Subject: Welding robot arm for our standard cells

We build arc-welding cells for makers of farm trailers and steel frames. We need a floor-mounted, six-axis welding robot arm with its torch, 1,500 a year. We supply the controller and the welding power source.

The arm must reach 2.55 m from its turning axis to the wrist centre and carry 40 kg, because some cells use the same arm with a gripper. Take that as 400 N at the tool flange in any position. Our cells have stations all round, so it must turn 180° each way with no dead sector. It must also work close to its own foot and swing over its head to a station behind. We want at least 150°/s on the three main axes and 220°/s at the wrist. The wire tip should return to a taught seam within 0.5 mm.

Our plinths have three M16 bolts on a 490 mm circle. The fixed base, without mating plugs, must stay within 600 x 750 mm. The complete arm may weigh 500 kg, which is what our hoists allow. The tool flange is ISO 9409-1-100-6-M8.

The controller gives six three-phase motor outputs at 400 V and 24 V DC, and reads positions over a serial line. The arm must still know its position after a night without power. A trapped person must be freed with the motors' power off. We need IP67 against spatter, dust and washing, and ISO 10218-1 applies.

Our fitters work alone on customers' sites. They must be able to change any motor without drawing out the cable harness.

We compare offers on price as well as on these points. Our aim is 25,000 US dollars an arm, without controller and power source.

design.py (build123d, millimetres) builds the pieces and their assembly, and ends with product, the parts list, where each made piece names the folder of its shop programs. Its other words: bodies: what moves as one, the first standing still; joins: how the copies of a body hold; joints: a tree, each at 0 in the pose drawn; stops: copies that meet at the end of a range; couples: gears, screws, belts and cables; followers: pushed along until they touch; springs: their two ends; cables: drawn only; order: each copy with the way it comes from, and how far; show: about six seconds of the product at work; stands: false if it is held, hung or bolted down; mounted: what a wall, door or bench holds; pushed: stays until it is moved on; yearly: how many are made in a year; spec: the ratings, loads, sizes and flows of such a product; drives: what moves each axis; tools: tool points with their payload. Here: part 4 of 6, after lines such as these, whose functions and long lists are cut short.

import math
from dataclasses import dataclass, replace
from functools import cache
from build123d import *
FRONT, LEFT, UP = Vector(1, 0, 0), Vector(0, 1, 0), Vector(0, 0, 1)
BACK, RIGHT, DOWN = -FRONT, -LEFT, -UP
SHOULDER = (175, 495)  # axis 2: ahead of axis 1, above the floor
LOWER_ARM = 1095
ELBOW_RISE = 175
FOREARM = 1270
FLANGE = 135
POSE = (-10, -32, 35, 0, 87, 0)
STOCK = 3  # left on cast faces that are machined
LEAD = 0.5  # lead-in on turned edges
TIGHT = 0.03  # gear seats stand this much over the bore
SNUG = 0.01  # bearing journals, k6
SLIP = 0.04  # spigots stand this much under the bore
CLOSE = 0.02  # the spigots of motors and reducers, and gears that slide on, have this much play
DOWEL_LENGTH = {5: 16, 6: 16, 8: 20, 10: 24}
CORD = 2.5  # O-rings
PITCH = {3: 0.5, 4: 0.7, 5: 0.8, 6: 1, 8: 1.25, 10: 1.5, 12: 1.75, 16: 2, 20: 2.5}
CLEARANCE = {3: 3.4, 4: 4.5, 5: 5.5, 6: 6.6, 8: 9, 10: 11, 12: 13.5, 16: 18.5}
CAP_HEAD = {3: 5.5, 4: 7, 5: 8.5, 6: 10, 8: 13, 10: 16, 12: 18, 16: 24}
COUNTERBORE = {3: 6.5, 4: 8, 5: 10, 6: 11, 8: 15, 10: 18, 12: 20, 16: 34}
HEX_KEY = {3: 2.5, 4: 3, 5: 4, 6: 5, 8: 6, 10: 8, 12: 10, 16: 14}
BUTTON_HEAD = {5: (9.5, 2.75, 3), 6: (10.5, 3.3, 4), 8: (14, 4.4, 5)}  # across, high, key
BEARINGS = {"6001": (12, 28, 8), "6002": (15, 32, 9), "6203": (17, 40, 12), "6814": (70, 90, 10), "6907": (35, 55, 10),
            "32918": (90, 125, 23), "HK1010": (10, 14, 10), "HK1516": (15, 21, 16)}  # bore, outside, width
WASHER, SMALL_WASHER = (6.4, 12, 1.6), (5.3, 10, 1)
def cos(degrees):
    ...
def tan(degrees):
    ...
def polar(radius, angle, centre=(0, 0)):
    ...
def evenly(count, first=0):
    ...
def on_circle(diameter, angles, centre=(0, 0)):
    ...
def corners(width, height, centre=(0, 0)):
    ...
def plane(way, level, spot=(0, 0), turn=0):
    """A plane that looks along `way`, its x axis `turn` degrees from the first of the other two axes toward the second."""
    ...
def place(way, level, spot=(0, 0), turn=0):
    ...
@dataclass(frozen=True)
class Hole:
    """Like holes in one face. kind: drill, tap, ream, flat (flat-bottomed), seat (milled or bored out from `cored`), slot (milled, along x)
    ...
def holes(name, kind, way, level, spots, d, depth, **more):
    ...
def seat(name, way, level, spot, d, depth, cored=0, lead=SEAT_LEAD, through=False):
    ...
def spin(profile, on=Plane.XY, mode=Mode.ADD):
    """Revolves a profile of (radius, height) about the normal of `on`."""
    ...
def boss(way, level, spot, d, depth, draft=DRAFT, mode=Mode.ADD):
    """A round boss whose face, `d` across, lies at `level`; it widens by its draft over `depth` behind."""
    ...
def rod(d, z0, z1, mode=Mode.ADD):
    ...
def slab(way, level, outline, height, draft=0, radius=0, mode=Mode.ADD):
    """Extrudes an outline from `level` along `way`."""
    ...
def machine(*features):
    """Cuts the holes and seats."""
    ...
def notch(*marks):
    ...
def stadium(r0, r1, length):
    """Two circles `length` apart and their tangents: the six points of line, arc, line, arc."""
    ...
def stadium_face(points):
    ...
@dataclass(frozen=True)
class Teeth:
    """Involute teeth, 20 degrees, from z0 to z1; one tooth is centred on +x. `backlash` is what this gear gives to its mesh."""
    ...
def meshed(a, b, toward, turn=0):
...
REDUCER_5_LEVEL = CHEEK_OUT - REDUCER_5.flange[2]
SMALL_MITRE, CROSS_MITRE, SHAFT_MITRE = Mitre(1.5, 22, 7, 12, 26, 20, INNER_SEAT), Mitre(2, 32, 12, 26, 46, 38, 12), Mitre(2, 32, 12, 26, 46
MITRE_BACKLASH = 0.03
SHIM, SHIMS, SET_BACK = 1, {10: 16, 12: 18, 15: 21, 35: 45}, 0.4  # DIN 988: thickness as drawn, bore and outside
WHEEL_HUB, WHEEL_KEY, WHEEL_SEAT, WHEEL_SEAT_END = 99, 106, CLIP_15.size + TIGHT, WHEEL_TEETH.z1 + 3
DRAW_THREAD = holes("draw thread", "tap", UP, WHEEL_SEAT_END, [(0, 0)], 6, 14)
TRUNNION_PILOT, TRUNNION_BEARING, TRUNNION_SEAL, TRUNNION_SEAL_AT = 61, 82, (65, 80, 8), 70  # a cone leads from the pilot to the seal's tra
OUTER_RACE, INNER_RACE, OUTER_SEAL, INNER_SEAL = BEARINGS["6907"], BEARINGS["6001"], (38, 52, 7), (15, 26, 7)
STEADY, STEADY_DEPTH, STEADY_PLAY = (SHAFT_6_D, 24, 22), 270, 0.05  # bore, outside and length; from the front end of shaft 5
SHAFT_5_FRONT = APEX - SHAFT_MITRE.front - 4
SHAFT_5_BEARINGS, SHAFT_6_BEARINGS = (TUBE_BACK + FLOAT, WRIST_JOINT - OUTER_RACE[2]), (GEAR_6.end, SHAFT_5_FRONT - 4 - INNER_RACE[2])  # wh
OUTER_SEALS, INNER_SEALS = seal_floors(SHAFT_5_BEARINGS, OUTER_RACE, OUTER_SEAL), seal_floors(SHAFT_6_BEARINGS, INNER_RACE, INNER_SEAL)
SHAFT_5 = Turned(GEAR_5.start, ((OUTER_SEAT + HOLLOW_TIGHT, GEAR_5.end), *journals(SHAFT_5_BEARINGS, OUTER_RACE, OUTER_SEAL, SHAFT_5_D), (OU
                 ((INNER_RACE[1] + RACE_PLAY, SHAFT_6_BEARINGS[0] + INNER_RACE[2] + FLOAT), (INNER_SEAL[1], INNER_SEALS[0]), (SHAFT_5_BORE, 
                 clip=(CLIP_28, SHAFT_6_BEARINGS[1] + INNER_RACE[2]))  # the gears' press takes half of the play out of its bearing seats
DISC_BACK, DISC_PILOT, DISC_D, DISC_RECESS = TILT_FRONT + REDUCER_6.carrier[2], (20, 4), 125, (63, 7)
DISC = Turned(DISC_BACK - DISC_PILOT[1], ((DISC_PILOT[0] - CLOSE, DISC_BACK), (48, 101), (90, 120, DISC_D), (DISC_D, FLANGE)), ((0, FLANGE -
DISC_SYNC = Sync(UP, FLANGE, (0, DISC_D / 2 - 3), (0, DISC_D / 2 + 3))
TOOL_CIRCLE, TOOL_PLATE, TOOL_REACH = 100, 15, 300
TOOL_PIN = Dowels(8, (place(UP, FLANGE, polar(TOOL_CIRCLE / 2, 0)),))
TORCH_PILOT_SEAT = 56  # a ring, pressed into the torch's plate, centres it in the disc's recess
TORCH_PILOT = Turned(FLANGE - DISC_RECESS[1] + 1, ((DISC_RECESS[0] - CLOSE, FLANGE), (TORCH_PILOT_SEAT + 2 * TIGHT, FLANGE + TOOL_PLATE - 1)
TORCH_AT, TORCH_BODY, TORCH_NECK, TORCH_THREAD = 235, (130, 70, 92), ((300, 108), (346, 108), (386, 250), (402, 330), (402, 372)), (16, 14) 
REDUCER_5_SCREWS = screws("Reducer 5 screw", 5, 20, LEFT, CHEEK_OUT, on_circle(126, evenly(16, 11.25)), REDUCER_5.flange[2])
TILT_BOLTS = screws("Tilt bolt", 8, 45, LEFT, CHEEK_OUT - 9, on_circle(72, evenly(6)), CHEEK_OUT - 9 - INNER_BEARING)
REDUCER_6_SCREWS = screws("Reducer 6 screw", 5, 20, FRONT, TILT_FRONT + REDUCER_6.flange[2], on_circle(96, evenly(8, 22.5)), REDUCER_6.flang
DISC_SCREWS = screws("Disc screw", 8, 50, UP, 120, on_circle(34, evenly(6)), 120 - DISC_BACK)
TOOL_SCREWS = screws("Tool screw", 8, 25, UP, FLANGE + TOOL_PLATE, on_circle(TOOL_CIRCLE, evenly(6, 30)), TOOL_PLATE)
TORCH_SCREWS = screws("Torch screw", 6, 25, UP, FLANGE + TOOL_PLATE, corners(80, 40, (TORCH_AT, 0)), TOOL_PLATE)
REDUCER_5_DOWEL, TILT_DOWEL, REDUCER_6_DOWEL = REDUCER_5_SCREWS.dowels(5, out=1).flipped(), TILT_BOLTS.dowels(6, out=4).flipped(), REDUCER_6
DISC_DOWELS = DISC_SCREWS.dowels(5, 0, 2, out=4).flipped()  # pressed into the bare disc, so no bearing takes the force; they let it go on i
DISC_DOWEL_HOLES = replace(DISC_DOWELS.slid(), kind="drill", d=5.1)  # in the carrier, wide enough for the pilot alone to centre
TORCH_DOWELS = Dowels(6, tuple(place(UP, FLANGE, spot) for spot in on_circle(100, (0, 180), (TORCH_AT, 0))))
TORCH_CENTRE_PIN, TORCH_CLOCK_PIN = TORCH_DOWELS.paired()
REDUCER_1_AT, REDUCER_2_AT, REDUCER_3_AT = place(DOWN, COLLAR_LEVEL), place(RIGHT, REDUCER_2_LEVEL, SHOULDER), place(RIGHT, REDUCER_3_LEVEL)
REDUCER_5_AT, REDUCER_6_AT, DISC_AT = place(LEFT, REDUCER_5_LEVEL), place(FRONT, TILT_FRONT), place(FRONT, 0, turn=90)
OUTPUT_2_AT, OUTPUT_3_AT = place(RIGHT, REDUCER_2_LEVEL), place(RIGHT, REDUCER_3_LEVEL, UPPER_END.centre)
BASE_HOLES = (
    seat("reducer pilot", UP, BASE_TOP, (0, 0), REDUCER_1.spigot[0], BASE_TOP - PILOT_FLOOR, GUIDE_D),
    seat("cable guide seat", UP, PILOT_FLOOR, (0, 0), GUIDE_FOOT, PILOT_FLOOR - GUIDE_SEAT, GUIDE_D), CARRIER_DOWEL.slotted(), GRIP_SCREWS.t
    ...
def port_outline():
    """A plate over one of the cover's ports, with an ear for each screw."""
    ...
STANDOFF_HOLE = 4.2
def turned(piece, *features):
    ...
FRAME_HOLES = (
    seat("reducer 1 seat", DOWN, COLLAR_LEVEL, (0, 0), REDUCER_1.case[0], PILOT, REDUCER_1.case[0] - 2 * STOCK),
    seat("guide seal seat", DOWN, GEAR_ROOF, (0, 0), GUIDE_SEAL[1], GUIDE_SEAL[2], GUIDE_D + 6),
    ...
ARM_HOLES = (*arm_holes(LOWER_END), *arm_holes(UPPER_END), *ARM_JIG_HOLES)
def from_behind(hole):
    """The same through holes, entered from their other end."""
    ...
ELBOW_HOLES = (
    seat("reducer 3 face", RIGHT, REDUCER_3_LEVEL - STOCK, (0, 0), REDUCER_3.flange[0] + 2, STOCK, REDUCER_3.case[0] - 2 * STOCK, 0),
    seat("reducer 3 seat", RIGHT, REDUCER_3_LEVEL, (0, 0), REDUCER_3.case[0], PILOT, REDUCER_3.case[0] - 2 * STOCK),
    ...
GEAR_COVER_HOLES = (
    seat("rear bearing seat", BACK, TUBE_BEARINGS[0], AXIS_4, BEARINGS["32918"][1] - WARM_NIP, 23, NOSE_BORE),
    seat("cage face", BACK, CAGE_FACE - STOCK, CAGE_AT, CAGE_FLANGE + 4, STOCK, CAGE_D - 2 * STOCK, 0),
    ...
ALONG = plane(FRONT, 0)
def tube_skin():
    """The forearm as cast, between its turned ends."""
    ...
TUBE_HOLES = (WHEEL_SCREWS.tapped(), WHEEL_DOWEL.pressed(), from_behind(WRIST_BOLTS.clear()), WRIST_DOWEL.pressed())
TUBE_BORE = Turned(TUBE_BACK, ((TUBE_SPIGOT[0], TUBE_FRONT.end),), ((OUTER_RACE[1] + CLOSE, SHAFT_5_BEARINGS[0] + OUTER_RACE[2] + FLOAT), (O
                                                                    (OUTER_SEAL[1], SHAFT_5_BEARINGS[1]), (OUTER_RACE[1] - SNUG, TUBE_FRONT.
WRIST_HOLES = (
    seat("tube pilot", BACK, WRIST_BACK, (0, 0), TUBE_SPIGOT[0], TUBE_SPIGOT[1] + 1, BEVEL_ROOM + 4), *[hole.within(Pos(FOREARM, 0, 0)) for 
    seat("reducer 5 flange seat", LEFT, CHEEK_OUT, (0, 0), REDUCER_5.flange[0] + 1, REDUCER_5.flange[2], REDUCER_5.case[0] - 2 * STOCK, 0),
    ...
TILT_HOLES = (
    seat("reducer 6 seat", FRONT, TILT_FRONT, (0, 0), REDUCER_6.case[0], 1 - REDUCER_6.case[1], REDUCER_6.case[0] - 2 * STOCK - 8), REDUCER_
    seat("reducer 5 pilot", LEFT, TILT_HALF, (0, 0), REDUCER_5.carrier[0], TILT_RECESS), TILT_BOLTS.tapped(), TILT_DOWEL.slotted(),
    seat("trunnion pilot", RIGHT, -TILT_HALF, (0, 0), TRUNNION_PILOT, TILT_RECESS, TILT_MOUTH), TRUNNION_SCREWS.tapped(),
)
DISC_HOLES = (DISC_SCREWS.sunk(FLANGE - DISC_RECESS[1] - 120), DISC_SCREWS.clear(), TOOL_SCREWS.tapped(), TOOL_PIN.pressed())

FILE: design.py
@cache
def make_turning_disc():
    with BuildPart() as disc:
        turn(DISC)
        machine(*DISC_HOLES, DISC_DOWELS.pressed())
        notch(DISC_SYNC)
    return disc.part


PILOT_CUT = TORCH_PILOT_SEAT - 4
TOOL_PLATE_HOLES = (seat("pilot seat", DOWN, FLANGE, (0, 0), TORCH_PILOT_SEAT, TOOL_PLATE, PILOT_CUT, LEAD, True), TOOL_PIN.slotted(TOOL_PLATE), TORCH_CENTRE_PIN.slid(TOOL_PLATE), TORCH_CLOCK_PIN.slotted(),
                    *[from_behind(joint.clear()) for joint in (TOOL_SCREWS, TORCH_SCREWS)])


@cache
def tool_plate_outline():
    with BuildSketch() as outline:
        add(stadium_face(stadium(DISC_D / 2, 40, TOOL_REACH - 40)))
        Circle(PILOT_CUT / 2, mode=Mode.SUBTRACT)
    return outline.sketch


@cache
def make_torch_plate():
    with BuildPart() as plate:
        extrude(Pos(0, 0, FLANGE) * tool_plate_outline(), TOOL_PLATE, dir=UP)
        machine(*TOOL_PLATE_HOLES)
    return plate.part


@cache
def make_torch_pilot():
    return turned(TORCH_PILOT)


# ================================================================ bought parts
def ring(inside, outside, z0, z1, mode=Mode.ADD):
    spin([(inside / 2, z0), (outside / 2, z0), (outside / 2, z1), (inside / 2, z1)], mode=mode)


@cache
def make_ring(inside, outside, z0, z1):
    with BuildPart() as part:
        ring(inside, outside, z0, z1)
    return part.part


def groove_d(spigot):
    return spigot - 1.6 * CORD


def o_ring_groove(spigot, z):
    ring(groove_d(spigot), spigot + 1, z - 0.7 * CORD, z + 0.7 * CORD, Mode.SUBTRACT)


@cache
def make_o_ring(spigot):
    with BuildPart() as seal:
        Torus((groove_d(spigot) + CORD) / 2, CORD / 2)
    return seal.part


def hex_socket(across, top, depth):
    with BuildSketch(Plane.XY.offset(top)) as socket:
        RegularPolygon(across / 2, 6, major_radius=False)
    extrude(socket.sketch, -depth, mode=Mode.SUBTRACT)


@cache
def make_screw(standard, m, length):
    with BuildPart() as screw:
        shank = [(0, -length), (m / 2 - 0.4, -length), (m / 2, 0.4 - length), (m / 2, 0)]
        if standard == "ISO7380":
            across, high, key = BUTTON_HEAD[m]
            spin([*shank, (across / 2, 0), (across / 2, 0.15 * high), (0.42 * across, 0.55 * high), (0.27 * across, high), (0, high)])
        else:
            across, high, key = CAP_HEAD[m], m, HEX_KEY[m]
            spin([*shank, (across / 2, 0), (across / 2, 0.9 * m), (across / 2 - 0.1 * m, m), (0, m)])
        hex_socket(key, high, 0.55 * high)
    return screw.part


@cache
def make_motor_case(motor):
    side, back = motor.square, -motor.length
    flute = motor.bolt_circle / 2 * cos(45) - CAP_HEAD[motor.m] / 2 - 2
    with BuildPart() as case:
        with BuildSketch(Plane.XY.offset(back)) as section:
            Rectangle(side, side)
            chamfer(section.vertices(), 0.12 * side)
        extrude(amount=motor.length)
        with BuildSketch(Plane.XY.offset(back)) as flutes:
            with Locations(*corners(2 * flute + side, 2 * flute + side)):
                RectangleRounded(side, side, CAP_HEAD[motor.m] / 2 + 2)
        extrude(amount=motor.length - motor.flange, mode=Mode.SUBTRACT)
        with BuildSketch(Plane.XY.offset(back + END_CAP)):
            Rectangle(side + 2, side + 2)
            Rectangle(side - 2, side - 2, mode=Mode.SUBTRACT)
        extrude(amount=1.5, mode=Mode.SUBTRACT)
        spigot = motor.spigot - CLOSE
        spin([(0, 0), (spigot / 2, 0), (spigot / 2, SPIGOT_HEIGHT - LEAD), (spigot / 2 - LEAD, SPIGOT_HEIGHT), (0, SPIGOT_HEIGHT)])
        o_ring_groove(motor.spigot, SPIGOT_HEIGHT / 2)
        rod(0.8 * side, back + 6, -motor.flange, Mode.SUBTRACT)
        rod(motor.shaft + 0.1, -motor.flange, SPIGOT_HEIGHT, Mode.SUBTRACT)
        with BuildSketch(Plane(motor.plug_seat)):
            SlotOverall(*(MOTOR_PLUG if motor.plugged else (SOCKET_PITCH + 30, 34)))
        extrude(amount=-SOCKET_PAD)
        with Locations(*[(*spot, back) for spot in on_circle(0.9 * side, evenly(4, 20) + evenly(4, 70))]):
            Cylinder(0.03 * side, 3, align=(Align.CENTER, Align.CENTER, Align.MAX))
        if motor.plugged:
            with BuildSketch(Plane(motor.plug_seat)):
                Polygon(*PLUG_INSERT, align=None)
                offset(amount=PLUG_INSERT_PLAY)
            extrude(amount=-PLUG_INSERT_DEPTH - PLUG_INSERT_PLAY, mode=Mode.SUBTRACT)
            machine(motor.plug_threads)
        else:
            for at in map(motor.socket, (1, -1)):
                boss(FRONT, at.X, (at.Y, at.Z), 22, SOCKET_HEIGHT + 1, 0)
        machine(motor.screws("flange", DOWN, 0, (0, 0), 0).clear())
    return case.part


@cache
def make_motor_plug():
    """It ends a motor's power lead and its resolver lead, each in a gland."""
    with BuildPart() as plug:
        with BuildSketch():
            SlotOverall(*MOTOR_PLUG)
        extrude(amount=MOTOR_PLUG_THICK)
        with BuildSketch(Plane.XY.offset(MOTOR_PLUG_THICK)):
            with Locations(*on_circle(SOCKET_PITCH, (0, 180))):
                RegularPolygon(MOTOR_PLUG_HEX / 2, 6, major_radius=False, rotation=30)
        extrude(amount=SOCKET_HEIGHT - SOCKET_PAD)
        slab(DOWN, 0, PLUG_INSERT, PLUG_INSERT_DEPTH)
        machine(MOTOR_PLUG_SCREWS.clear())
    return plug.part


def motor_inside(motor):
    """Rings of (inside, outside, from, to) that stand in the case."""
    room, back, journal = 0.8 * motor.square, -motor.length, motor.shaft + 1
    return {"stator": (0.48 * motor.square + 1, room, back + 0.42 * motor.length, -motor.flange - 6),
            "brake": (journal, room, back + 0.2 * motor.length, back + 0.36 * motor.length),
            "resolver": (journal, 52, back + 6, back + 28)}


@cache
def make_motor_rotor(motor):
    with BuildPart() as rotor:
        spin([(0, 8 - motor.length), (motor.shaft / 2, 8 - motor.length), (motor.shaft / 2, SPIGOT_HEIGHT), ((motor.shaft + SNUG) / 2, SPIGOT_HEIGHT),
              ((motor.shaft + SNUG) / 2, motor.shaft_length - 1), (motor.shaft / 2 - 1, motor.shaft_length), (0, motor.shaft_length)])
        rod(0.48 * motor.square, *motor_inside(motor)["stator"][2:])
        width, reach = motor.key
        slab(UP, motor.shaft_length - KEY_BACK - motor.shaft, corners(reach - 0.3, width - CLOSE, ((reach - 0.3) / 2, 0)), motor.shaft)
        if motor is SMALL_MOTOR:
            machine(SHAFT_THREAD)
    return rotor.part


@cache
def make_reducer_case(reducer, *features):
    (body, back, front), (flange, _, thick) = reducer.case, reducer.flange
    with BuildPart() as case:
        spin([(0, back), ((body - CLOSE) / 2 - 1, back), ((body - CLOSE) / 2, back + 1), ((body - CLOSE) / 2, 0), (0, 0)])
        rod(flange, 0, thick)
        if front > thick:
            rod(max(body - 6, reducer.carrier[0] + 10), thick, front)
        o_ring_groove(body, -O_RING_DEPTH)
        rod(reducer.carrier[0] + SLIP, max(back, reducer.carrier[1] - 0.5), front, Mode.SUBTRACT)
        rod(reducer.carrier[0] + MAIN_BEARING + SLIP, thick / 2 - SLIP, thick - 2 + SLIP, Mode.SUBTRACT)
        rod(INPUT_6[0] + 2 * SLIP, back, front, Mode.SUBTRACT)
        machine(*features)
    return case.part


@cache
def make_reducer_carrier(axis):
    (reducer, bore, *features), shaft = CARRIERS[axis], INPUTS[axis]
    with BuildPart() as carrier:
        rod(reducer.carrier[0] - SLIP, *reducer.carrier[1:])
        rod(reducer.carrier[0] + MAIN_BEARING - SLIP, reducer.flange[2] / 2, reducer.flange[2] - 2)
        if reducer.spigot:
            d, z0, z1 = reducer.spigot
            spin([(0, z0), ((d - CLOSE) / 2, z0), ((d - CLOSE) / 2, z1 - LEAD), ((d - CLOSE) / 2 - LEAD, z1), (0, z1)])
        for step in bore:
            rod(*step, Mode.SUBTRACT)
        for (_, z0), (d, z1) in zip([(0, shaft.start), *shaft.steps], shaft.steps):
            rod(d + 2 * SLIP, z0 - SLIP, z1 + SLIP, Mode.SUBTRACT)
        machine(*features)
    return carrier.part


O_RING_DEPTH, MAIN_BEARING = 7, 4
INPUT_6 = (24, -12, 4)
CENTRE_FLANGE = COLLAR_LEVEL - CENTRE_TEETH.z0
INPUTS = {  # the reducers' input shafts and gears; motors 2 and 3 slide into theirs with a key
    1: Turned(CENTRE_FLANGE - 8, ((CENTRE_PILOT - CLOSE, CENTRE_FLANGE), (130, CENTRE_FLANGE + 10), (110, -30), (116, -18), (110, -5)), ((HOLLOW, -5),)),
    2: Turned(-105, ((54, 0), (60, 15), (54, 30)), ((LARGE_MOTOR.shaft + SLIP, -50), (0, 30))),
    3: Turned(-48, ((44, 5), (50, 17), (44, 25)), ((MEDIUM_MOTOR.shaft + SLIP, 5), (0, 25))),
    5: Turned(-15, ((30, -6), (35, 2), (30, REDUCER_5.flange[2]), (20, WHEEL_HUB - REDUCER_5_LEVEL), (WHEEL_SEAT, WHEEL_SEAT_END - REDUCER_5_LEVEL)), clip=(CLIP_15, WHEEL_TEETH.z1 - REDUCER_5_LEVEL), key_at=WHEEL_KEY - REDUCER_5_LEVEL),
    6: Turned(SMALL_MITRE.front - TILT_FRONT, ((SMALL_MITRE.bore + TIGHT, SMALL_MITRE.back + SHIM - TILT_FRONT), (17, INPUT_6[1]), (INPUT_6[0], INPUT_6[2]), (18, 10), (22, 16))),
}
INPUT_THREADS = CENTRE_SCREWS.tapped().within(REDUCER_1_AT)


def in_reducer(frame, *features):
    return [hole.within(frame) for hole in features]


CARRIERS = {  # bore steps and holes; a mandrel through carrier 6 backs its input shaft while the mitre gear is pressed on
    1: (REDUCER_1, ((HOLLOW, -5, 50),), *in_reducer(REDUCER_1_AT, CARRIER_BOLTS.tapped(), CARRIER_DOWEL.pressed())),
    2: (REDUCER_2, (), *in_reducer(OUTPUT_2_AT, LOWER_END.bolts.tapped(), LOWER_END.dowel.pressed())),
    3: (REDUCER_3, (), *in_reducer(OUTPUT_3_AT, UPPER_END.bolts.tapped(), UPPER_END.dowel.pressed())),
    5: (REDUCER_5, (), *in_reducer(REDUCER_5_AT, TILT_BOLTS.sunk(9), TILT_BOLTS.clear(), TILT_DOWEL.pressed())),
    6: (REDUCER_6, ((12, *REDUCER_6.carrier[1:]), (DISC_PILOT[0], REDUCER_6.carrier[2] - DISC_PILOT[1] - 0.5, REDUCER_6.carrier[2])), *in_reducer(Pos(0, 0, TILT_FRONT), DISC_SCREWS.tapped(), DISC_DOWEL_HOLES)),
}
CASES = {axis: (unit, *in_reducer(frame, bolts.clear(), dowel.pressed())) for axis, unit, frame, bolts, dowel in (
    (1, REDUCER_1, REDUCER_1_AT, COLLAR_BOLTS, COLLAR_DOWEL), (2, REDUCER_2, REDUCER_2_AT, SHOULDER_BOLTS, SHOULDER_DOWEL), (3, REDUCER_3, REDUCER_3_AT, ELBOW_BOLTS, ELBOW_DOWEL),
    (5, REDUCER_5, REDUCER_5_AT, REDUCER_5_SCREWS, REDUCER_5_DOWEL), (6, REDUCER_6, REDUCER_6_AT, REDUCER_6_SCREWS, REDUCER_6_DOWEL))}

@cache
def make_reducer_input(axis):
    with BuildPart() as shaft:
        turn(INPUTS[axis])
        if axis == 1:
            machine(INPUT_THREADS)
        if axis == 5:
            machine(DRAW_THREAD.within(Pos(0, 0, REDUCER_5_LEVEL)))
        if axis in (2, 3):
            width, reach = (LARGE_MOTOR if axis == 2 else MEDIUM_MOTOR).key
            slab(UP, INPUTS[axis].start, corners(reach, width, (reach / 2, 0)), INPUTS[axis].bore[0][1] - INPUTS[axis].start, mode=Mode.SUBTRACT)
    return shaft.part


@cache
def make_mitre_gear(gear):
    cone = gear.module * gear.count / 2 / cos(45)
    spur = Teeth(gear.module, gear.count / cos(45), 0, 0, backlash=MITRE_BACKLASH)  # the spur gear of its back cone
    flank = [(spur.half_angle(spur.pitch_r + h * gear.module) / cos(45), tan(45 + math.degrees(math.atan(h * gear.module / cone)))) for h in (-1.25, -0.6, 0, 0.5, 1)]
    outline = [polar(spread, angle + side * half) for angle in evenly(gear.count) for side in (-1, 1) for half, spread in flank[::-side]]
    on_cone = lambda distance, h: ((distance + h) * cos(45), (distance - h) * cos(45))
    toe, depth = cone - gear.face, 1.6 * gear.module
    with BuildPart() as mitre:
        loft([Face(Wire.make_polygon([(u * z, v * z, z) for u, v in outline])) for z in (0.5 * toe, cone)], ruled=True)
        spin([(0, gear.front), (min(on_cone(toe, -depth)[0], toe / cos(45) - gear.front), gear.front), on_cone(toe, -0.9 * gear.module), on_cone(toe, depth), on_cone(cone, depth), on_cone(cone, -2 * depth), (0, on_cone(cone, -2 * depth)[1])], mode=Mode.INTERSECT)
        rod(gear.hub, on_cone(cone, -depth)[1] - 1, gear.back)
        rod(gear.bore, 0, gear.back, Mode.SUBTRACT)
    return mitre.part


@cache
def make_bearing_ring(name, outer):
    bore, outside, width = BEARINGS[name]
    land = bore / 2 + 0.16 * (outside - bore) + outer * SLIP
    row = land + 0.8
    edge, corner = (outside / 2, -0.3) if outer else (bore / 2, 0.3)
    track = [(land, width / 4 - outer * SLIP), (row, 0.36 * width - outer * SLIP), (row, 0.64 * width + outer * SLIP), (land, 0.75 * width + outer * SLIP)]
    with BuildPart() as race:
        spin([(edge, 0.3), (edge + corner, 0), (land, 0), *track, (land, width), (edge + corner, width), (edge, width - 0.3)])
    return race.part


@cache
def make_needle_bearing(bore, outside, width):
    """A drawn cup with its needles, which run on the shaft itself."""
    return turned(Turned(0, ((outside, width),), ((bore + 0.6, 1.5), (bore + SLIP, width - 1.5), (bore + 0.6, width))))


@cache
def make_steady_bush():
    bore, outside, length = STEADY
    return turned(Turned(0, ((outside + TIGHT, length),), ((bore, length),)))


@cache
def make_lip_seal(shaft, outside, width):
    r, big = shaft / 2, outside / 2
    with BuildPart() as seal:
        spin([(r + 1, 0), (big, 0), (big, width), (big - 1.5, width), (big - 1.5, 1.5), (r + 2.5, 1.5), (r + 2.5, 0.85 * width), (r + 0.6, 0.85 * width), (r - 0.2, 0.65 * width), (r + 1, 0.4 * width)])
    return seal.part


LOCKNUT = (90, 120, 16)  # KM18, M90 x 2


@cache
def make_locknut():
    bore, outside, width = LOCKNUT
    with BuildPart() as nut:
        spin([(bore / 2, 0), (outside / 2, 0), (outside / 2, width - 4), (bore / 2 + 5, width), (bore / 2, width)])
        with PolarLocations(outside / 2, 4):
            Box(8, 10, 3 * width, mode=Mode.SUBTRACT)
    return nut.part


@cache
def make_key():
    with BuildPart() as key:
        with BuildSketch(Plane((KEY_FLOOR, 0, 0), x_dir=UP, z_dir=FRONT)):
            SlotOverall(*KEY[:2])
        extrude(amount=KEY[2])
    return key.part


@cache
def make_circlip(clip):
    with BuildPart() as circlip:
        ring(*sorted((clip.groove, clip.groove + (-2 if clip.inside else 2) * clip.band)), 0, clip.thick)
        slab(UP, 0, [(0, 0), *on_circle(2 * clip.size, (-15, 15))], clip.thick, mode=Mode.SUBTRACT)
    return circlip.part


def make_shim(bore):
    return make_ring(bore + 0.1, SHIMS[bore], 0, SHIM)


@cache
def make_dowel(d):
    return turned(Turned(0, ((d + SNUG, DOWEL_LENGTH[d]),)))


@cache
def make_spring_post(length):
    """A grooved pin with a neck for the spring's hook; its top is z = 0."""
    neck, width, head = POST_NECK
    return turned(Turned(-length, ((POST_D + TIGHT, -head - width), (neck, -head), (POST_D, 0))))


@cache
def make_shoulder_screw():
    with BuildPart() as screw:
        turn(Turned(-AXLE_LENGTH - AXLE_THREAD, ((DOG_AXLE_M, -AXLE_LENGTH), (DOG_AXLE - SLIP, 0), DOG_AXLE_HEAD)))
        hex_socket(10, DOG_AXLE_HEAD[1], 8)
    return screw.part


@cache
def make_oil_plug():
    with BuildPart() as plug:
        turn(Turned(-PLUG_LENGTH, ((PLUG_M, 0), (PLUG_HEAD, 4))))
        hex_socket(8, 4, 7)
    return plug.part


@cache
def make_damper():
    with BuildPart() as damper:
        with BuildSketch():
            RegularPolygon(DAMPER_D / 2 + 3, 5)
            fillet(vertices(), 12)
        extrude(amount=DAMPER_THICK, taper=5)
        turn(Turned(-DAMPER_SPIGOT[1], ((DAMPER_SPIGOT[0] - DAMPER_PLAY, LEAD),)))
        rod(CLEARANCE[8], -DAMPER_SPIGOT[1], DAMPER_FLOOR, Mode.SUBTRACT)
        rod(COUNTERBORE[8], DAMPER_FLOOR, DAMPER_THICK, Mode.SUBTRACT)
    return damper.part


@cache
def make_core_cap():
    return turned(Turned(-ARM_WALL - 2, ((CAP_HOLE + TIGHT, 0), (CAP_D, 5), (CAP_D - 16, 11, CAP_D - 26)), ((CAP_HOLE - 5, 0), (0, 11))))


@cache
def make_clamp_jaw(kind):
    """One of the two like halves of a cable clamp; the cables lie in z = 0."""
    with BuildPart() as jaw:
        slab(UP, 0, corners(*GRIP_SIZE[:2]), GRIP_SIZE[2], radius=4)
        for y, d in GRIPS[kind][1]:
            boss(FRONT, GRIP_SIZE[0], (y, 0), d, 2 * GRIP_SIZE[0], 0, Mode.SUBTRACT)
        machine(holes("screw holes", "drill", UP, GRIP_SIZE[2], on_circle(GRIP_PITCH, (90, 270)), CLEARANCE[GRIP_SCREWS.m], GRIP_SIZE[2], through=True))
    return jaw.part


@cache
def make_flanged_gland():
    with BuildPart() as gland:
        turn(Turned(-GLAND_SPIGOT, ((GLAND_HOLE - 0.6, 0), (GLAND_D, GLAND_FLANGE), (46, 18), (50, 36)), ((GLAND_BORE, 36),)))
        machine(holes("screw holes", "drill", UP, GLAND_FLANGE, on_circle(GLAND_CIRCLE, GLAND_ANGLES), CLEARANCE[5], GLAND_FLANGE, through=True))
    return gland.part


@cache
def make_threaded_gland():
    with BuildPart() as gland:
        with BuildSketch():
            RegularPolygon(20.5, 6, major_radius=False)
        extrude(amount=8)
        turn(Turned(-GLAND_SPIGOT, ((SMALL_GLAND_M, 10), (40, 24)), ((SMALL_GLAND_BORE, 24),)))
    return gland.part


@cache
def make_power_socket():
    with BuildPart() as socket:
        extrude(port_outline(), 5)
        slab(UP, 5, corners(PORT_WINDOW[0] + 8, PORT_WINDOW[1] + 8), 24, radius=5)
        slab(UP, -SOCKET_DEPTH, corners(PORT_WINDOW[0] - 2, PORT_WINDOW[1] - 2), SOCKET_DEPTH, radius=6)
        slab(UP, 16, corners(*PORT_WINDOW), 14, radius=3, mode=Mode.SUBTRACT)
        with Locations((0, 0, 21)), GridLocations(8, 9, 8, 3):
            Cylinder(1.25, 10)
    return socket.part


SOCKET_DEPTH = 18


@cache
def make_signal_socket():
    with BuildPart() as socket:
        slab(UP, 0, corners(38, 38), 3, radius=3)
        turn(Turned(-SOCKET_DEPTH, ((SIGNAL_D - 1, 8), (SIGNAL_D + 1, 26)), ((0, 14), (24, 26))))
        with Locations((0, 0, 18)), PolarLocations(7, 8):
            Cylinder(0.8, 8)
        machine(holes("screw holes", "drill", UP, 3, corners(30, 30), CLEARANCE[3], 3, through=True))
    return socket.part


@cache
def make_push_button():
    return turned(Turned(-BUTTON_DEPTH, ((9, -8), (BUTTON_M, 0), (16, 2), (10, 6))))


@cache
def make_standoff():
    return turned(Turned(0, ((STANDOFF_HOLE, STANDOFF),), ((3, STANDOFF),)))


@cache
def make_battery():
    with BuildPart() as battery:
        slab(UP, 0, corners(*BATTERY[:2]), BATTERY[2], radius=6)
        slab(UP, STANDOFF - TRAY_THICK, corners(96, 16), BATTERY_LUG, radius=4)
        machine(BATTERY_SCREWS.clear().within(BATTERY_PLACE))
    return battery.part


@cache
def make_earth_terminal():
    with BuildPart() as terminal:
        ring(*WASHER[:2], 0, TERMINAL_THICK)
        slab(UP, 1, corners(9, 4, (9.5, 0)), TERMINAL_THICK - 1)
        boss(FRONT, TERMINAL_LENGTH, (0, TERMINAL_AXIS), 5.4, 10, 0)
    return terminal.part


JUNCTION_PLACE = place(BACK, MOTOR_WALL - STOCK, JUNCTION_AT)
PLUG_SOCKETS = Hole("sockets", "tap", (*[place(UP, JUNCTION[0], spot) for spot in MOTOR_PLUGS], *[place(LEFT, JUNCTION[2] / 2, (u, HARNESS_PLUG_LEVEL)) for u in HARNESS_PLUGS]), LEAD_PLUG_M, LEAD_PLUG_THREAD + 2, fine=1)


@cache
def make_plug_block():
    with BuildPart() as junction:
        slab(UP, 0, corners(*JUNCTION[1:]), JUNCTION[0], radius=4)
        machine(JUNCTION_SCREWS.clear().within(JUNCTION_PLACE), replace(PLUG_SOCKETS, kind="flat"))
    return junction.part


@cache
def make_lead_plug():
    d, length = LEAD_PLUG
    return turned(Turned(-LEAD_PLUG_THREAD, ((LEAD_PLUG_M, 0), (d + 2, 14), (d, length))))


def hose_eye(rise, width):
    with BuildSketch(Plane.YZ) as eye:
        with Locations((0, rise)):
            RectangleRounded(HOSE_D + 24, HOSE_D + 24, 16)
            Circle(HOSE_D / 2 + 2, mode=Mode.SUBTRACT)
    extrude(eye.sketch, width / 2, both=True)


@cache
def make_hose_holder():
    with BuildPart() as holder:
        slab(UP, 0, corners(58, 40), 6, radius=5)
        slab(UP, 6, corners(30, 36), HOLDER_RISE - HOSE_D / 2 - 12)
        hose_eye(HOLDER_RISE, 32)
        machine(holes("screw holes", "drill", UP, 6, on_circle(44, (0, 180)), CLEARANCE[HOLDER_SCREWS.m], 6, through=True))
    return holder.part


RING_THREADS = RING_SCREWS.within(Rot(0, 0, 180)).tapped(RING_LUG - RING_SLIT / 2)


@cache
def make_clamp_half(turned_round):
    """One half of the clamp; its bore follows the tube's taper."""
    with BuildPart() as clamp:
        boss(FRONT, RING_WIDTH / 2, (0, 0), RING_D, RING_WIDTH, 0)
        slab(UP, -RING_D / 2 - 13, corners(RING_WIDTH - 4, 2 * RING_LUG), RING_D / 2 + 7 + RING_RISE - HOSE_D / 2)
        hose_eye(RING_RISE, RING_WIDTH)
        split(bisect_by=plane(RIGHT, -RING_SLIT / 2), keep=Keep.TOP)
        with Locations(Rot(0, 0, 180 * turned_round) * Pos(-RING_AT, 0, 0)):
            add(tube_skin(), mode=Mode.SUBTRACT)
        machine(RING_SCREWS.clear(RING_LUG), RING_THREADS)
    return clamp.part


BUFFER_RISE = 112


@cache
def make_wire_buffer():
    half = BUFFER_LENGTH / 2
    with BuildPart() as buffer:
        with BuildSketch(Plane.XZ):
            with BuildLine():
                ThreePointArc((-half, BUFFER_RISE - 36), (0, BUFFER_RISE + 20), (half, BUFFER_RISE - 10))
                Line((half, BUFFER_RISE - 10), (half, BUFFER_RISE - 36))
                ThreePointArc((half, BUFFER_RISE - 36), (0, BUFFER_RISE - 26), (-half, BUFFER_RISE - 56))
                Line((-half, BUFFER_RISE - 56), (-half, BUFFER_RISE - 36))
            make_face()
        extrude(amount=16, both=True)
        slab(UP, 0, corners(100, 30), 6, radius=5)
        rod(16, 6, BUFFER_RISE - 20)
        machine(holes("screw holes", "drill", UP, 6, on_circle(80, (0, 180)), CLEARANCE[BUFFER_SCREWS.m], 6, through=True))
    return buffer.part


@cache
def make_torch():
    length, width, height = TORCH_BODY
    with BuildPart() as torch:
        slab(DOWN, FLANGE, corners(length, width, (TORCH_AT, 0)), height, radius=14)
        fillet(torch.faces().sort_by(Axis.Z)[0].edges(), 12)
        with BuildLine(Plane.XZ) as neck:
            FilletPolyline((TORCH_NECK[0][0] - 10, TORCH_NECK[0][1]), *TORCH_NECK[1:], radius=40)
        with BuildSketch(Plane(neck.line @ 0, z_dir=neck.line % 0)):
            Circle(11)
        sweep(path=neck.line)
        boss(UP, TORCH_NECK[-1][1] + TORCH_THREAD[1], (TORCH_NECK[-1][0], 0), TORCH_THREAD[0], TORCH_THREAD[1], 0)
        machine(TORCH_SCREWS.tapped(), TORCH_DOWELS.pressed())
    return torch.part


@cache
def make_nozzle():
    with BuildPart() as nozzle:
        turn(Turned(0, ((27, 30), (24, 66), (24, 86, 18)), ((0, 40), (15, 86))))
        rod(TORCH_THREAD[0], 0, TORCH_THREAD[1] + 2, Mode.SUBTRACT)
        rod(6, 40, 84)
    return nozzle.part


# ================================================================ layout
FLOOR = Location()
FRAME = Rot(0, 0, POSE[0])
ARM = FRAME * Pos(SHOULDER[0], 0, SHOULDER[1]) * Rot(0, POSE[1], 0)
ELBOW = ARM * Pos(0, 0, LOWER_ARM) * Rot(0, POSE[2], 0)
TUBE = ELBOW * Pos(0, 0, ELBOW_RISE) * Rot(POSE[3], 0, 0)
WRIST = TUBE * Pos(FOREARM, 0, 0)
TILT = WRIST * Rot(0, POSE[4], 0)
TOOL = TILT * Rot(POSE[5], 0, 0) * DISC_AT

PAINT, STEEL, DARK, BLACK = "#ecebe6 paint", "steel", "blackened steel", "black plastic"
pieces, places, bodies, joins = {}, {}, {"base": []}, []


def put(name, body, link, *spots):
    """Places copies of a piece in a link's frame, as parts of a body; gives their names."""
    first = len(places.setdefault(name, []))
    places[name] += [link * spot for spot in spots or (Location(),)]
    copies = [f"{name}-{k + 1}" for k in range(first, len(places[name]))]
    bodies.setdefault(body, []).extend(copies)
    return copies


def made(name, material, finish, **more):
    pieces[name] = {"folder": name.lower().replace(" ", "_"), "material": material, "finish": finish, **more}
    return name


def bought(name, what, material=None, finish=None, kg=None, **more):
    pieces[name] = {"bought": what, **{k: v for k, v in (("material", material), ("finish", finish), ("grams", kg and round(1000 * kg))) if v}, **more}
    return name


def thread(male, d, pitch, z0, z1, at=Location()):
    return {"male": male, "d": d, "pitch": pitch, "from": list((at * Pos(0, 0, z0)).position), "to": list((at * Pos(0, 0, z1)).position)}


def threads(*features):
    return [thread(False, h.d, h.pitch, 0, -h.depth, p) for h in features if h.kind == "tap" for p in h.places]


def join(kind, a, b):
    joins.append([a[0], b[0], kind])


SCREW_SIZES = {}
PAINTED_OVER = ("Collar bolt", "Shoulder bolt", "Lower arm bolt", "Upper arm bolt", "Elbow bolt", "Gear cover screw", "Wrist bolt", "Lid screw", "Motor 1 screw", "Motor 2 screw", "Cover screw", "Bracket screw",
                "Arm clamp screw", "Collar clamp screw", "Fin screw", "Reducer 6 screw")


def screwed(joint, body, link):
    SCREW_SIZES[joint.name] = (joint.standard, joint.m, joint.length)
    return put(bought(joint.name, f"{joint.standard} M{joint.m}x{joint.length}", finish=PAINT if joint.name in PAINTED_OVER else None), body, link, *joint.places)


def bearing(name, link, at, outer_body, housing, inner_body, shaft):
    """Both rings of a bearing, pressed into their seats; with no housing given, the outer ring is a sliding fit. The ball bearings that are tight on both rings have C3 clearance."""
    what = {"32918": "taper roller bearing 32918", "6814": "ball bearing 6814", "6907": "ball bearing 6907"}.get(name, f"ball bearing {name} C3")
    outer, inner = put(bought(f"Bearing {name} outer ring", what, "steel", STEEL), outer_body, link, at), put(bought(f"Bearing {name} inner ring", what, "steel", STEEL), inner_body, link, at)
    if housing:
        join("press", outer, housing)
    join("press", inner, shaft)
    return outer + inner


def circlip(clip, body, link, at):
    return put(bought(f"Circlip {clip.size}", f"circlip DIN {471 + clip.inside} {clip.size} x {clip.thick}", "spring steel", DARK, flexible=True), body, link, at)


def shim(bore, body, link, at):
    return put(bought(f"Shim {bore}", f"shim ring DIN 988 {bore} x {SHIMS[bore]}, 0.5 to 1.5 thick", "steel", STEEL), body, link, at)


def key(body, link, at):
    return put(bought("Key", "parallel key DIN 6885 A {2} x {1} x {0}".format(*KEY), "steel", STEEL), body, link, at)


def o_ring(spigot, body, link, at):
    return put(bought(f"O-ring {groove_d(spigot):.0f}", f"ORING {groove_d(spigot):g}x{CORD}"), body, link, at)


def motor(size, unit, axis, body, link, at, rotor_at):
    """A servo motor with its O-ring; gives all its parts, its rotor and the ring."""
    socket = {"threads": threads(unit.plug_threads)} if unit.plugged else {}
    parts = put(bought(f"{size} motor case", unit.name, "aluminium", PAINT if unit is not SMALL_MOTOR else "black paint", 0.24 * unit.kg, **socket), body, link, at)
    for part, material, finish, share in (("stator", "steel", "copper", 0.4), ("brake", "steel", DARK, 0.15), ("resolver", "steel", "zinc steel", 0.2 / unit.kg)):
        parts += put(bought(f"{size} motor {part}", unit.name, material, finish, share * unit.kg), body, link, at)
    tapped = {"threads": threads(SHAFT_THREAD)} if unit is SMALL_MOTOR else {}
    rotor = put(bought(f"{size} motor rotor", unit.name, "steel", STEEL, 0.21 * unit.kg - 0.2, **tapped), f"motor {axis}", link, rotor_at)
    return parts + rotor, rotor, o_ring(unit.spigot, body, link, at * Pos(0, 0, SPIGOT_HEIGHT / 2))


def reducer(axis, case, carrier, shaft, shares):
    """A reducer with its O-ring; case, carrier and shaft are (body, link, place)."""
    unit = CASES[axis][0]
    tapped = ([], threads(*CARRIERS[axis][2:]), threads(INPUT_THREADS) if axis == 1 else [])
    parts = [put(bought(f"Reducer {axis} {part}", unit.name, "steel", finish, share * unit.kg, **({"threads": holes} if holes else {})), *where)[0]
             for part, finish, where, share, holes in zip(("case", "carrier", "input"), (PAINT if axis != 5 else DARK, STEEL, STEEL), (case, carrier, shaft), shares, tapped)]
    return parts, o_ring(unit.case[0], *case[:2], case[2] * Pos(0, 0, -O_RING_DEPTH))


def plugs(feature, body, link):
    return put(bought("Oil plug", "screw plug DIN 908 M16x1.5 with sealing ring", "steel", "zinc steel", threads=[thread(True, PLUG_M, PLUG_PITCH, 0, -PLUG_LENGTH)]), body, link, *feature.places)


def sealed(a, b):
    join("glue", a, b)


def shrunk(pinion, rotor):
    join("press", pinion, rotor)


def lip_seal(size, body, link, at, housing):
    seal = put(bought(f"Lip seal {size[0]}", "radial shaft seal {} x {} x {}".format(*size), "rubber FKM", "black rubber"), body, link, at)
    join("press", seal, housing)
    return seal


def way_in(link, way):
    return [round(v, 6) for v in (link * Pos(way)).position - link.position]


def step(copies, link=FLOOR, way=None, travel=0):
    copies = [f"@{copies}"] if isinstance(copies, str) else list(copies)
    return {"put": copies, **({"from": way_in(link, way), "travel": travel} if way else {})}


def stretched(copies):
    return {"put": copies, "in_place": "opened"}


def drive_in(joint, body, link):
    """Places a joint's screws; gives a step for each direction that they come from."""
    copies, steps = screwed(joint, body, link), {}
    for name, p in zip(copies, joint.places):
        steps.setdefault(tuple(way_in(link * p, UP)), []).append(name)
    return [{"put": names, "from": list(way), "travel": joint.length + 5} for way, names in steps.items()]


def pinned(dowels, body, link, pressed_in):
    """Presses a joint's dowels in; gives that step."""
    name = bought("Dowel" if dowels.d == TOOL_PIN.d else f"Dowel {dowels.d}", f"ISO2338 {dowels.d}x{dowels.length}")
    pins = put(name, body, link, *[p * Pos(0, 0, -dowels.length / 2) for p in dowels.places])
    joins.extend([pin, pressed_in[0], "press"] for pin in pins)
    return step(pins, link * dowels.places[0], UP, dowels.length)


def plug_in(unit, body, link, at):
    """Puts the plug on the motor that sits `at`, and screws it down; gives those steps."""
    socket = link * at * unit.plug_seat
    plug = put(bought("Motor plug", "keyed motor plug with gasket and two glands, 4 poles of 500 V 45 A and 10 signal poles", "aluminium", PAINT, 0.09), body, socket)
    return [step(plug, socket, UP, 15), *drive_in(MOTOR_PLUG_SCREWS, body, socket)]


def group(name, *steps):
    return {"group": name, "steps": list(steps)}


IRON, ALLOY, GEAR_STEEL, SHAFT_STEEL, SHEET = "ductile iron", "aluminium A356", "case-hardening steel 16MnCr5", "alloy steel 42CrMo4", "mild steel S235"
# No machine here grinds tooth flanks, so only gears that run under 6 m/s are case-hardened. The fast first stages of axes 1, 5 and 6 carry little (400 MPa on the flanks at peak torque):
# they are hobbed last, from bar that is quenched and tempered to 32 HRC, and no quench warps them. The wide axis 4 wheel is induction-hardened on its teeth alone
FAST_STEEL = SHAFT_STEEL

# ---------------------------------------------------------------- base and axis 1
base = put(made("Base", IRON, PAINT, threads=threads(*BASE_HOLES)), "base", FLOOR)
guide = put(made("Cable guide", "steel C45", STEEL), "base", FLOOR)
join("press", guide, base)
guide_ring = o_ring(HOLLOW, "base", FLOOR, place(UP, GUIDE_RING))
frame = put(made("Frame", IRON, PAINT, threads=threads(*FRAME_HOLES)), "frame", FRAME)
guide_seal = lip_seal(GUIDE_SEAL, "frame", FRAME, place(DOWN, GEAR_ROOF + GUIDE_SEAL[2]), frame)
reducer_1, ring_r1 = reducer(1, ("frame", FRAME, REDUCER_1_AT), ("base", FLOOR, REDUCER_1_AT), ("centre gear", FRAME, REDUCER_1_AT), (0.44, 0.48, 0.08))
centre_gear = put(made("Centre gear", FAST_STEEL, STEEL), "centre gear", FRAME)
PINION_1_TURN = meshed(CENTRE_TEETH, PINION_1_TEETH, 180)
MOTOR_1 = place(DOWN, MOTOR_1_LEVEL, MOTOR_1_AT, 90)
motor_1, rotor_1, ring_m1 = motor("Medium", MEDIUM_MOTOR, 1, "frame", FRAME, MOTOR_1, place(DOWN, MOTOR_1_LEVEL, MOTOR_1_AT, PINION_1_TURN))
pinion_1 = put(made("Axis 1 pinion", FAST_STEEL, STEEL), "motor 1", FRAME, place(UP, 0, MOTOR_1_AT, PINION_1_TURN))
shrunk(pinion_1, rotor_1)
stop_pin = put(made("Stop pin", "structural steel S355", "zinc steel", threads=[thread(True, STOP_PIN_M, PITCH[STOP_PIN_M], STOP_PIN.steps[1][1], STOP_PIN.end)]), "frame", FRAME, place(UP, 0, STOP_PIN_AT))
DOG_AT = place(UP, DOG_LEVEL + DOG_PLAY, DOG_PIVOT)
dog = put(made("Stop dog", "wear steel 450 HB", PAINT), "stop dog", FLOOR, DOG_AT)
dog_screw = put(bought("Shoulder screw", f"shoulder screw ISO 7379 {DOG_AXLE} x {AXLE_LENGTH}, M{DOG_AXLE_M}", "steel", DARK, threads=[thread(True, DOG_AXLE_M, PITCH[DOG_AXLE_M], -AXLE_LENGTH, -AXLE_LENGTH - AXLE_THREAD)]),
                "base", FLOOR, place(UP, DOG_LEVEL - DOG_AXLE_DEPTH + AXLE_LENGTH, DOG_PIVOT))
limit_pins = put(made("Limit pin", SHAFT_STEEL, STEEL), "base", FLOOR, *[place(UP, DOG_LEVEL - DOG_PIN_DEPTH, s) for s in DOG_PINS])
joins += [[pin, base[0], "press"] for pin in limit_pins]
dog_post, base_post = (put(bought(name, f"grooved pin with neck DIN 1469 {POST_D} x {length}", "steel", "zinc steel"), body, FLOOR, place(UP, POST_TOP, polar(left, 90, DOG_PIVOT)))
                       for name, body, (left, length) in (("Dog post", "stop dog", DOG_POST), ("Base post", "base", BASE_POST)))
join("press", dog_post, dog)
join("press", base_post, base)

dog_spring = put(made("Dog spring", "stainless steel 304", STEEL), "base", FLOOR, SPRING_AT)

order = [
    step(base), step(limit_pins, FLOOR, UP, 40), step(dog, FLOOR, UP, 30), step(dog_screw, FLOOR, UP, 60), step(dog_post + base_post, FLOOR, UP, 30), step(dog_spring, FLOOR, UP, 15),
    step(guide, FLOOR, UP, 30), stretched(guide_ring),
    group("gearbox 1", step(reducer_1), stretched(ring_r1), pinned(CARRIER_DOWEL, "base", FLOOR, reducer_1[1:]), pinned(COLLAR_DOWEL, "frame", FRAME, reducer_1),
          step(centre_gear, FRAME, UP, 20), *drive_in(CENTRE_SCREWS, "centre gear", FRAME)),
    group("turning frame", step(frame), step(guide_seal, FRAME, DOWN, 120), step("gearbox 1", FRAME, DOWN, 110), *drive_in(COLLAR_BOLTS, "frame", FRAME), step(stop_pin, FRAME, DOWN, 75)),
    step("turning frame", FLOOR, UP, 200), *drive_in(CARRIER_BOLTS, "base", FLOOR),
    group("drive 1", step(motor_1), stretched(ring_m1), step(pinion_1, FRAME, DOWN, 60)), step("drive 1", FRAME, UP, 90), *drive_in(MOTOR_1_SCREWS, "frame", FRAME),
]

# ---------------------------------------------------------------- axis 2 and the lower arm
reducer_2, ring_r2 = reducer(2, ("frame", FRAME, REDUCER_2_AT), ("lower arm", ARM, OUTPUT_2_AT), ("motor 2", FRAME, REDUCER_2_AT), (0.3, 0.66, 0.04))
MOTOR_2 = place(RIGHT, MOTOR_2_LEVEL, SHOULDER, 180)
motor_2, _, ring_m2 = motor("Large", LARGE_MOTOR, 2, "frame", FRAME, MOTOR_2, place(RIGHT, MOTOR_2_LEVEL, SHOULDER))
arm = put(made("Lower arm", IRON, PAINT, threads=threads(*ARM_HOLES)), "lower arm", ARM)
dampers = put(bought("Damper", "polyurethane buffer 44 x 18, bonded on a steel core", "TPU", "#e8e0b0 plastic"), "lower arm", ARM, *[place(LEFT, end.damper_level, s, 180 * (s[0] < 0)) for end in ARM_ENDS for s in end.dampers])
core_cap = put(bought("Core cap", f"push-in sealing cap for a {CAP_HOLE} mm hole", "LDPE", "#ecebe6 plastic"), "lower arm", ARM, place(FRONT, CAP_LEVEL, CAP_AT))
join("press", core_cap, arm)

order += [
    group("gearbox 2", step(reducer_2), stretched(ring_r2), pinned(LOWER_END.dowel, "lower arm", ARM, reducer_2[1:]), pinned(SHOULDER_DOWEL, "frame", FRAME, reducer_2)),
    step("gearbox 2", FRAME, RIGHT, 170), *drive_in(SHOULDER_BOLTS, "frame", FRAME),
    group("drive 2", step(motor_2), stretched(ring_m2)), step("drive 2", FRAME, LEFT, 90), *drive_in(MOTOR_2_SCREWS, "frame", FRAME),
    step(plugs(SHOULDER_PLUGS, "frame", FRAME) + plugs(COLLAR_PLUG, "frame", FRAME) + plugs(POCKET_PLUG, "frame", FRAME), FRAME, LEFT, 15),
    group("arm", step(arm), step(core_cap, ARM, FRONT, 15), step(dampers, ARM, LEFT, 30), *drive_in(LOWER_END.damper_screws, "lower arm", ARM), *drive_in(UPPER_END.damper_screws, "lower arm", ARM)),
    step("arm", ARM, RIGHT, 120), *drive_in(LOWER_END.bolts, "lower arm", ARM),
]

# ---------------------------------------------------------------- elbow, forearm and their gears
housing = put(made("Elbow housing", ALLOY, PAINT, threads=threads(*ELBOW_HOLES)), "elbow", ELBOW)
gear_cover = put(made("Gear cover", ALLOY, PAINT, threads=threads(*GEAR_COVER_HOLES)), "elbow", ELBOW)
sealed(gear_cover, housing)
LOCKNUT_THREAD = thread(True, LOCKNUT[0], 2, WHEEL_FACE, TUBE_JOURNAL.steps[1][1], ALONG.location)
tube = put(made("Forearm tube", IRON, PAINT, threads=[*threads(*TUBE_HOLES), LOCKNUT_THREAD]), "forearm", TUBE)
tube_rear, tube_front = (bearing("32918", TUBE, place(FRONT, x), "elbow", gear_cover, "forearm", tube) for x in TUBE_BEARINGS)
tube_seal = lip_seal(TUBE_SEAL, "elbow", TUBE, place(BACK, NOSE_FRONT), gear_cover)
locknut = put(bought("Locknut", "locknut KM18 M90x2", "steel", DARK, threads=[thread(False, LOCKNUT[0], 2, 0, LOCKNUT[2])]), "forearm", TUBE, place(FRONT, TUBE_BEARINGS[0] - LOCKNUT[2]))  # it preloads the pair, and is set with thread locker
wheel_4 = put(made("Axis 4 wheel", SHAFT_STEEL, STEEL), "forearm", TUBE, place(FRONT, 0))
LAYSHAFT_TURN = meshed(WHEEL_4_TEETH, SHAFT_4_TEETH, 0) + 3 * 360 / SHAFT_4_TEETH.count  # so the holes in its gear stand over the cage's screws
LAY = place(FRONT, 0, LAYSHAFT_AT, LAYSHAFT_TURN)
cage = put(made("Layshaft cage", "steel C45", STEEL), "elbow", ELBOW, place(FRONT, 0, LAYSHAFT_AT))
cage_washers = put(bought("Small washer", f"ISO7089 M{CAGE_SCREWS.m}"), "elbow", ELBOW, *CAGE_SCREWS.at(-SMALL_WASHER[2]))
layshaft, gear_4 = (put(made(name, GEAR_STEEL, STEEL), "layshaft", ELBOW, LAY) for name in ("Layshaft", "Axis 4 gear"))
lay_key = key("layshaft", ELBOW, LAY * Pos(0, 0, LAYSHAFT.key_at))
lay_ring = put(bought("Support ring", "support ring DIN 988 S {} x {} x {}".format(*LAY_RING), "spring steel", STEEL), "layshaft", ELBOW, LAY * Pos(0, 0, LAY_SHOULDER))
lay_rear = bearing("6203", ELBOW, place(FRONT, LAY_REAR, LAYSHAFT_AT), "elbow", cage, "layshaft", layshaft)
lay_clip = circlip(CLIP_40, "elbow", ELBOW, place(BACK, LAY_REAR, LAYSHAFT_AT))
lay_front = put(bought("Needle bearing", "drawn cup needle roller bearing HK1516", "steel", STEEL), "elbow", ELBOW, place(FRONT, LAY_FRONT, LAYSHAFT_AT))
tip_bearing = put(bought("Pinion bearing", "drawn cup needle roller bearing HK1010", "steel", STEEL), "elbow", ELBOW, place(FRONT, TIP_NEEDLES_AT, WRIST_MOTORS_AT[0]))

shaft_5, gear_5 = (put(made(name, material, STEEL), "shaft 5", TUBE, place(FRONT, 0)) for name, material in (("Axis 5 shaft", "steel C45"), ("Axis 5 gear", FAST_STEEL)))
shaft_6, gear_6 = (put(made(name, material, STEEL), "shaft 6", TUBE, place(FRONT, 0)) for name, material in (("Axis 6 shaft", SHAFT_STEEL), ("Axis 6 gear", FAST_STEEL)))
steady = put(bought("Steady bush", "oil-filled sintered bronze bush ISO 2795 {} x {} x {}".format(*STEADY), "sintered bronze", "bronze"), "shaft 5", TUBE, place(FRONT, SHAFT_5_FRONT - STEADY_DEPTH))
shaft_5_rear, shaft_5_front = (bearing("6907", TUBE, place(FRONT, x), "forearm", seat_in, "shaft 5", shaft_5) for x, seat_in in zip(SHAFT_5_BEARINGS, (None, tube)))
shaft_6_rear, shaft_6_front = (bearing("6001", TUBE, place(FRONT, x), "shaft 5", None, "shaft 6", shaft_6) for x in SHAFT_6_BEARINGS)
outer_seals, inner_seals = ([lip_seal(size, body, TUBE, place(way, x), seat_in) for way, x in zip((BACK, FRONT), floors)]
                            for size, body, floors, seat_in in ((OUTER_SEAL, "forearm", OUTER_SEALS, tube), (INNER_SEAL, "shaft 5", INNER_SEALS, shaft_5)))
outer_clip, inner_clip = (circlip(bore.clip[0], body, TUBE, place(FRONT, bore.clip[1])) for bore, body in ((TUBE_BORE, "forearm"), (SHAFT_5, "shaft 5")))
rear_spacer, front_spacer, inner_spacer = (put(made(name, "steel C45", STEEL), body, TUBE, place(FRONT, 0)) for name, body in (("Rear spacer", "shaft 5"), ("Front spacer", "shaft 5"), ("Inner spacer", "shaft 6")))
for name, gear in (("Small mitre gear", SMALL_MITRE), ("Cross mitre gear", CROSS_MITRE), ("Shaft mitre gear", SHAFT_MITRE)):
    bought(name, f"hardened and ground mitre gear, module {gear.module}, {gear.count} teeth, bore {gear.bore} H6", "steel", DARK)
shaft_5_mitre, shaft_6_mitre = put("Shaft mitre gear", "shaft 5", TUBE, place(BACK, APEX)), put("Small mitre gear", "shaft 6", TUBE, place(BACK, APEX))
shaft_5_shim, shaft_6_shim = (shim(race[0], body, TUBE, place(BACK, APEX - gear.back)) for race, body, gear in ((OUTER_RACE, "shaft 5", SHAFT_MITRE), (INNER_RACE, "shaft 6", SMALL_MITRE)))
for part, into in ((gear_4, layshaft), (lay_front, cage), (tip_bearing, gear_cover), (wheel_4, tube), (steady, shaft_5), (gear_5, shaft_5), (shaft_5_mitre, shaft_5), (gear_6, shaft_6), (shaft_6_mitre, shaft_6)):
    join("press", part, into)

PINION_TURNS = (meshed(GEAR_4_TEETH, PINION_4_TEETH, MOTOR_ANGLES[0], LAYSHAFT_TURN), *[meshed(GEAR_5_TEETH, PINION_5_TEETH, a) for a in MOTOR_ANGLES[1:]])
WRIST_MOTORS = [place(FRONT, MOTOR_WALL, at, glands) for at, glands in zip(WRIST_MOTORS_AT, (270, 180, 0))]
wrist_motors, pinions = [], []
for axis, at, spot, angle, material in zip(PINIONS, WRIST_MOTORS, WRIST_MOTORS_AT, PINION_TURNS, (GEAR_STEEL, FAST_STEEL, FAST_STEEL)):
    parts, _, ring_m = motor("Small", SMALL_MOTOR, axis, "elbow", ELBOW, at, place(FRONT, MOTOR_WALL, spot, angle))
    on_shaft = ELBOW * place(FRONT, 0, spot, angle)
    wrist_motors.append(parts)
    pinions += put(made(f"Axis {axis} pinion", material, STEEL), f"motor {axis}", on_shaft)
    order.append(group(f"drive {axis}", step(parts), stretched(ring_m), step(pinions[-1:], ELBOW, FRONT, 30), *drive_in(PINION_SCREWS[axis], f"motor {axis}", on_shaft)))
reducer_3, ring_r3 = reducer(3, ("elbow", ELBOW, REDUCER_3_AT), ("lower arm", ARM, OUTPUT_3_AT), ("motor 3", ELBOW, REDUCER_3_AT), (0.27, 0.69, 0.04))
MOTOR_3 = place(RIGHT, MOTOR_3_LEVEL, turn=180)
motor_3, _, ring_m3 = motor("Medium", MEDIUM_MOTOR, 3, "elbow", ELBOW, MOTOR_3, place(RIGHT, MOTOR_3_LEVEL))

order += [
    group("drive shafts", step(shaft_5), step(steady, TUBE, FRONT, STEADY_DEPTH + 5), step(shaft_6, TUBE, FRONT, 1000), step(inner_seals[0], TUBE, BACK, 45), step(inner_seals[1], TUBE, FRONT, 45),
          step(shaft_6_rear, TUBE, BACK, 30), step(shaft_6_front, TUBE, FRONT, 35), step(inner_clip, TUBE, FRONT, 30)),
    group("layshaft", step(cage), step(lay_front, ELBOW, FRONT, 25), step(layshaft, ELBOW, BACK, 75), step(lay_ring, ELBOW, BACK, 35), step(lay_rear, ELBOW, BACK, 30), step(lay_clip, ELBOW, BACK, 20),
          {"put": lay_key, "path": [way_in(ELBOW * LAY, move) for move in (FRONT * 5, DOWN * 20)]}, step(gear_4, ELBOW, BACK, 20)),
    group("axis 4 stage", step("layshaft"), step(wheel_4, ELBOW, RIGHT, 80)),
    group("tube", step(tube), pinned(WRIST_DOWEL, "forearm", TUBE, tube)),
    group("forearm", step(gear_cover), step(tip_bearing, ELBOW, BACK, 15), step(tube_front, TUBE, FRONT, 45), step(tube_seal, TUBE, FRONT, 20), step(tube_rear, TUBE, BACK, 80),
          step("tube", TUBE, FRONT, 150), step(locknut, TUBE, BACK, 50), pinned(WHEEL_DOWEL, "forearm", TUBE, tube), step("axis 4 stage", TUBE, BACK, 60), *drive_in(WHEEL_SCREWS, "forearm", TUBE),
          step(cage_washers, ELBOW, BACK, 75), *drive_in(CAGE_SCREWS, "elbow", ELBOW),
          step("drive shafts", TUBE, FRONT, 950), step(outer_seals[0], TUBE, BACK, 105), step(outer_seals[1], TUBE, FRONT, 85), step(shaft_5_front, TUBE, FRONT, 75), step(outer_clip, TUBE, FRONT, 65),
          step(shaft_5_rear, TUBE, BACK, 95), step(front_spacer, TUBE, FRONT, 65), step(shaft_5_shim, TUBE, FRONT, 40), step(shaft_5_mitre, TUBE, FRONT, 40),
          step(inner_spacer, TUBE, FRONT, 25), step(shaft_6_shim, TUBE, FRONT, 20), step(shaft_6_mitre, TUBE, FRONT, 20),
          step(rear_spacer, TUBE, BACK, 85), step(gear_5, TUBE, BACK, 45), step(gear_6, TUBE, BACK, 25)),
    group("gearbox 3", step(reducer_3), stretched(ring_r3), pinned(UPPER_END.dowel, "lower arm", ARM, reducer_3[1:]), pinned(ELBOW_DOWEL, "elbow", ELBOW, reducer_3)),
    group("drive 3", step(motor_3), stretched(ring_m3)),
    group("upper arm", step(housing), pinned(GEAR_COVER_DOWELS, "elbow", ELBOW, housing), step("forearm", ELBOW, FRONT, 90), *drive_in(GEAR_COVER_SCREWS, "elbow", ELBOW),
          step(plugs(GEAR_PLUGS, "elbow", ELBOW), ELBOW, FRONT, 15), *[step(f"drive {axis}", ELBOW, BACK, 340) for axis in (4, 5, 6)], *drive_in(WRIST_MOTOR_SCREWS, "elbow", ELBOW),
          step("gearbox 3", ELBOW, RIGHT, 100), *drive_in(ELBOW_BOLTS, "elbow", ELBOW), step("drive 3", ELBOW, LEFT, 330), *drive_in(MOTOR_3_SCREWS, "elbow", ELBOW),
          *[step([plug], ELBOW, way, 25) for plug, (way, _) in zip(plugs(ELBOW_PLUGS, "elbow", ELBOW), HUB_PLUG_FACES)]),
    step("upper arm", ARM, LEFT, 100), *drive_in(UPPER_END.bolts, "lower arm", ARM),
]

# ---------------------------------------------------------------- wrist
wrist = put(made("Wrist housing", ALLOY, PAINT, threads=threads(*WRIST_HOLES)), "forearm", WRIST)
tilt = put(made("Tilt body", IRON, PAINT, threads=threads(*TILT_HOLES)), "tilt body", TILT)
reducer_5, ring_r5 = reducer(5, ("forearm", WRIST, REDUCER_5_AT), ("tilt body", TILT, REDUCER_5_AT), ("input 5", WRIST, REDUCER_5_AT), (0.4, 0.55, 0.05))
reducer_6, ring_r6 = reducer(6, ("tilt body", TILT, REDUCER_6_AT), ("turning disc", TOOL, Pos(0, 0, TILT_FRONT)), ("input 6", TILT, REDUCER_6_AT), (0.66, 0.28, 0.06))
disc = put(made("Turning disc", "steel C45", PAINT, threads=threads(*DISC_HOLES)), "turning disc", TOOL)
input_mitre = put("Small mitre gear", "input 6", TILT, place(FRONT, 0, turn=180 / SMALL_MITRE.count))
input_shim = shim(SMALL_MITRE.bore, "input 6", TILT, place(FRONT, SMALL_MITRE.back))
join("press", input_mitre, reducer_6[2:])
trunnion = put(made("Trunnion", "steel C45", STEEL), "tilt body", TILT, place(RIGHT, 0))
for faces in ((wrist, tube), (trunnion, tilt), (reducer_5[1:], tilt), (disc, reducer_6[1:])):
    sealed(*faces)
trunnion_bearing = bearing("6814", WRIST, place(RIGHT, -TRUNNION_BEARING), "forearm", None, "tilt body", trunnion)
trunnion_seal = lip_seal(TRUNNION_SEAL, "forearm", WRIST, place(RIGHT, -TRUNNION_SEAL_AT), wrist)
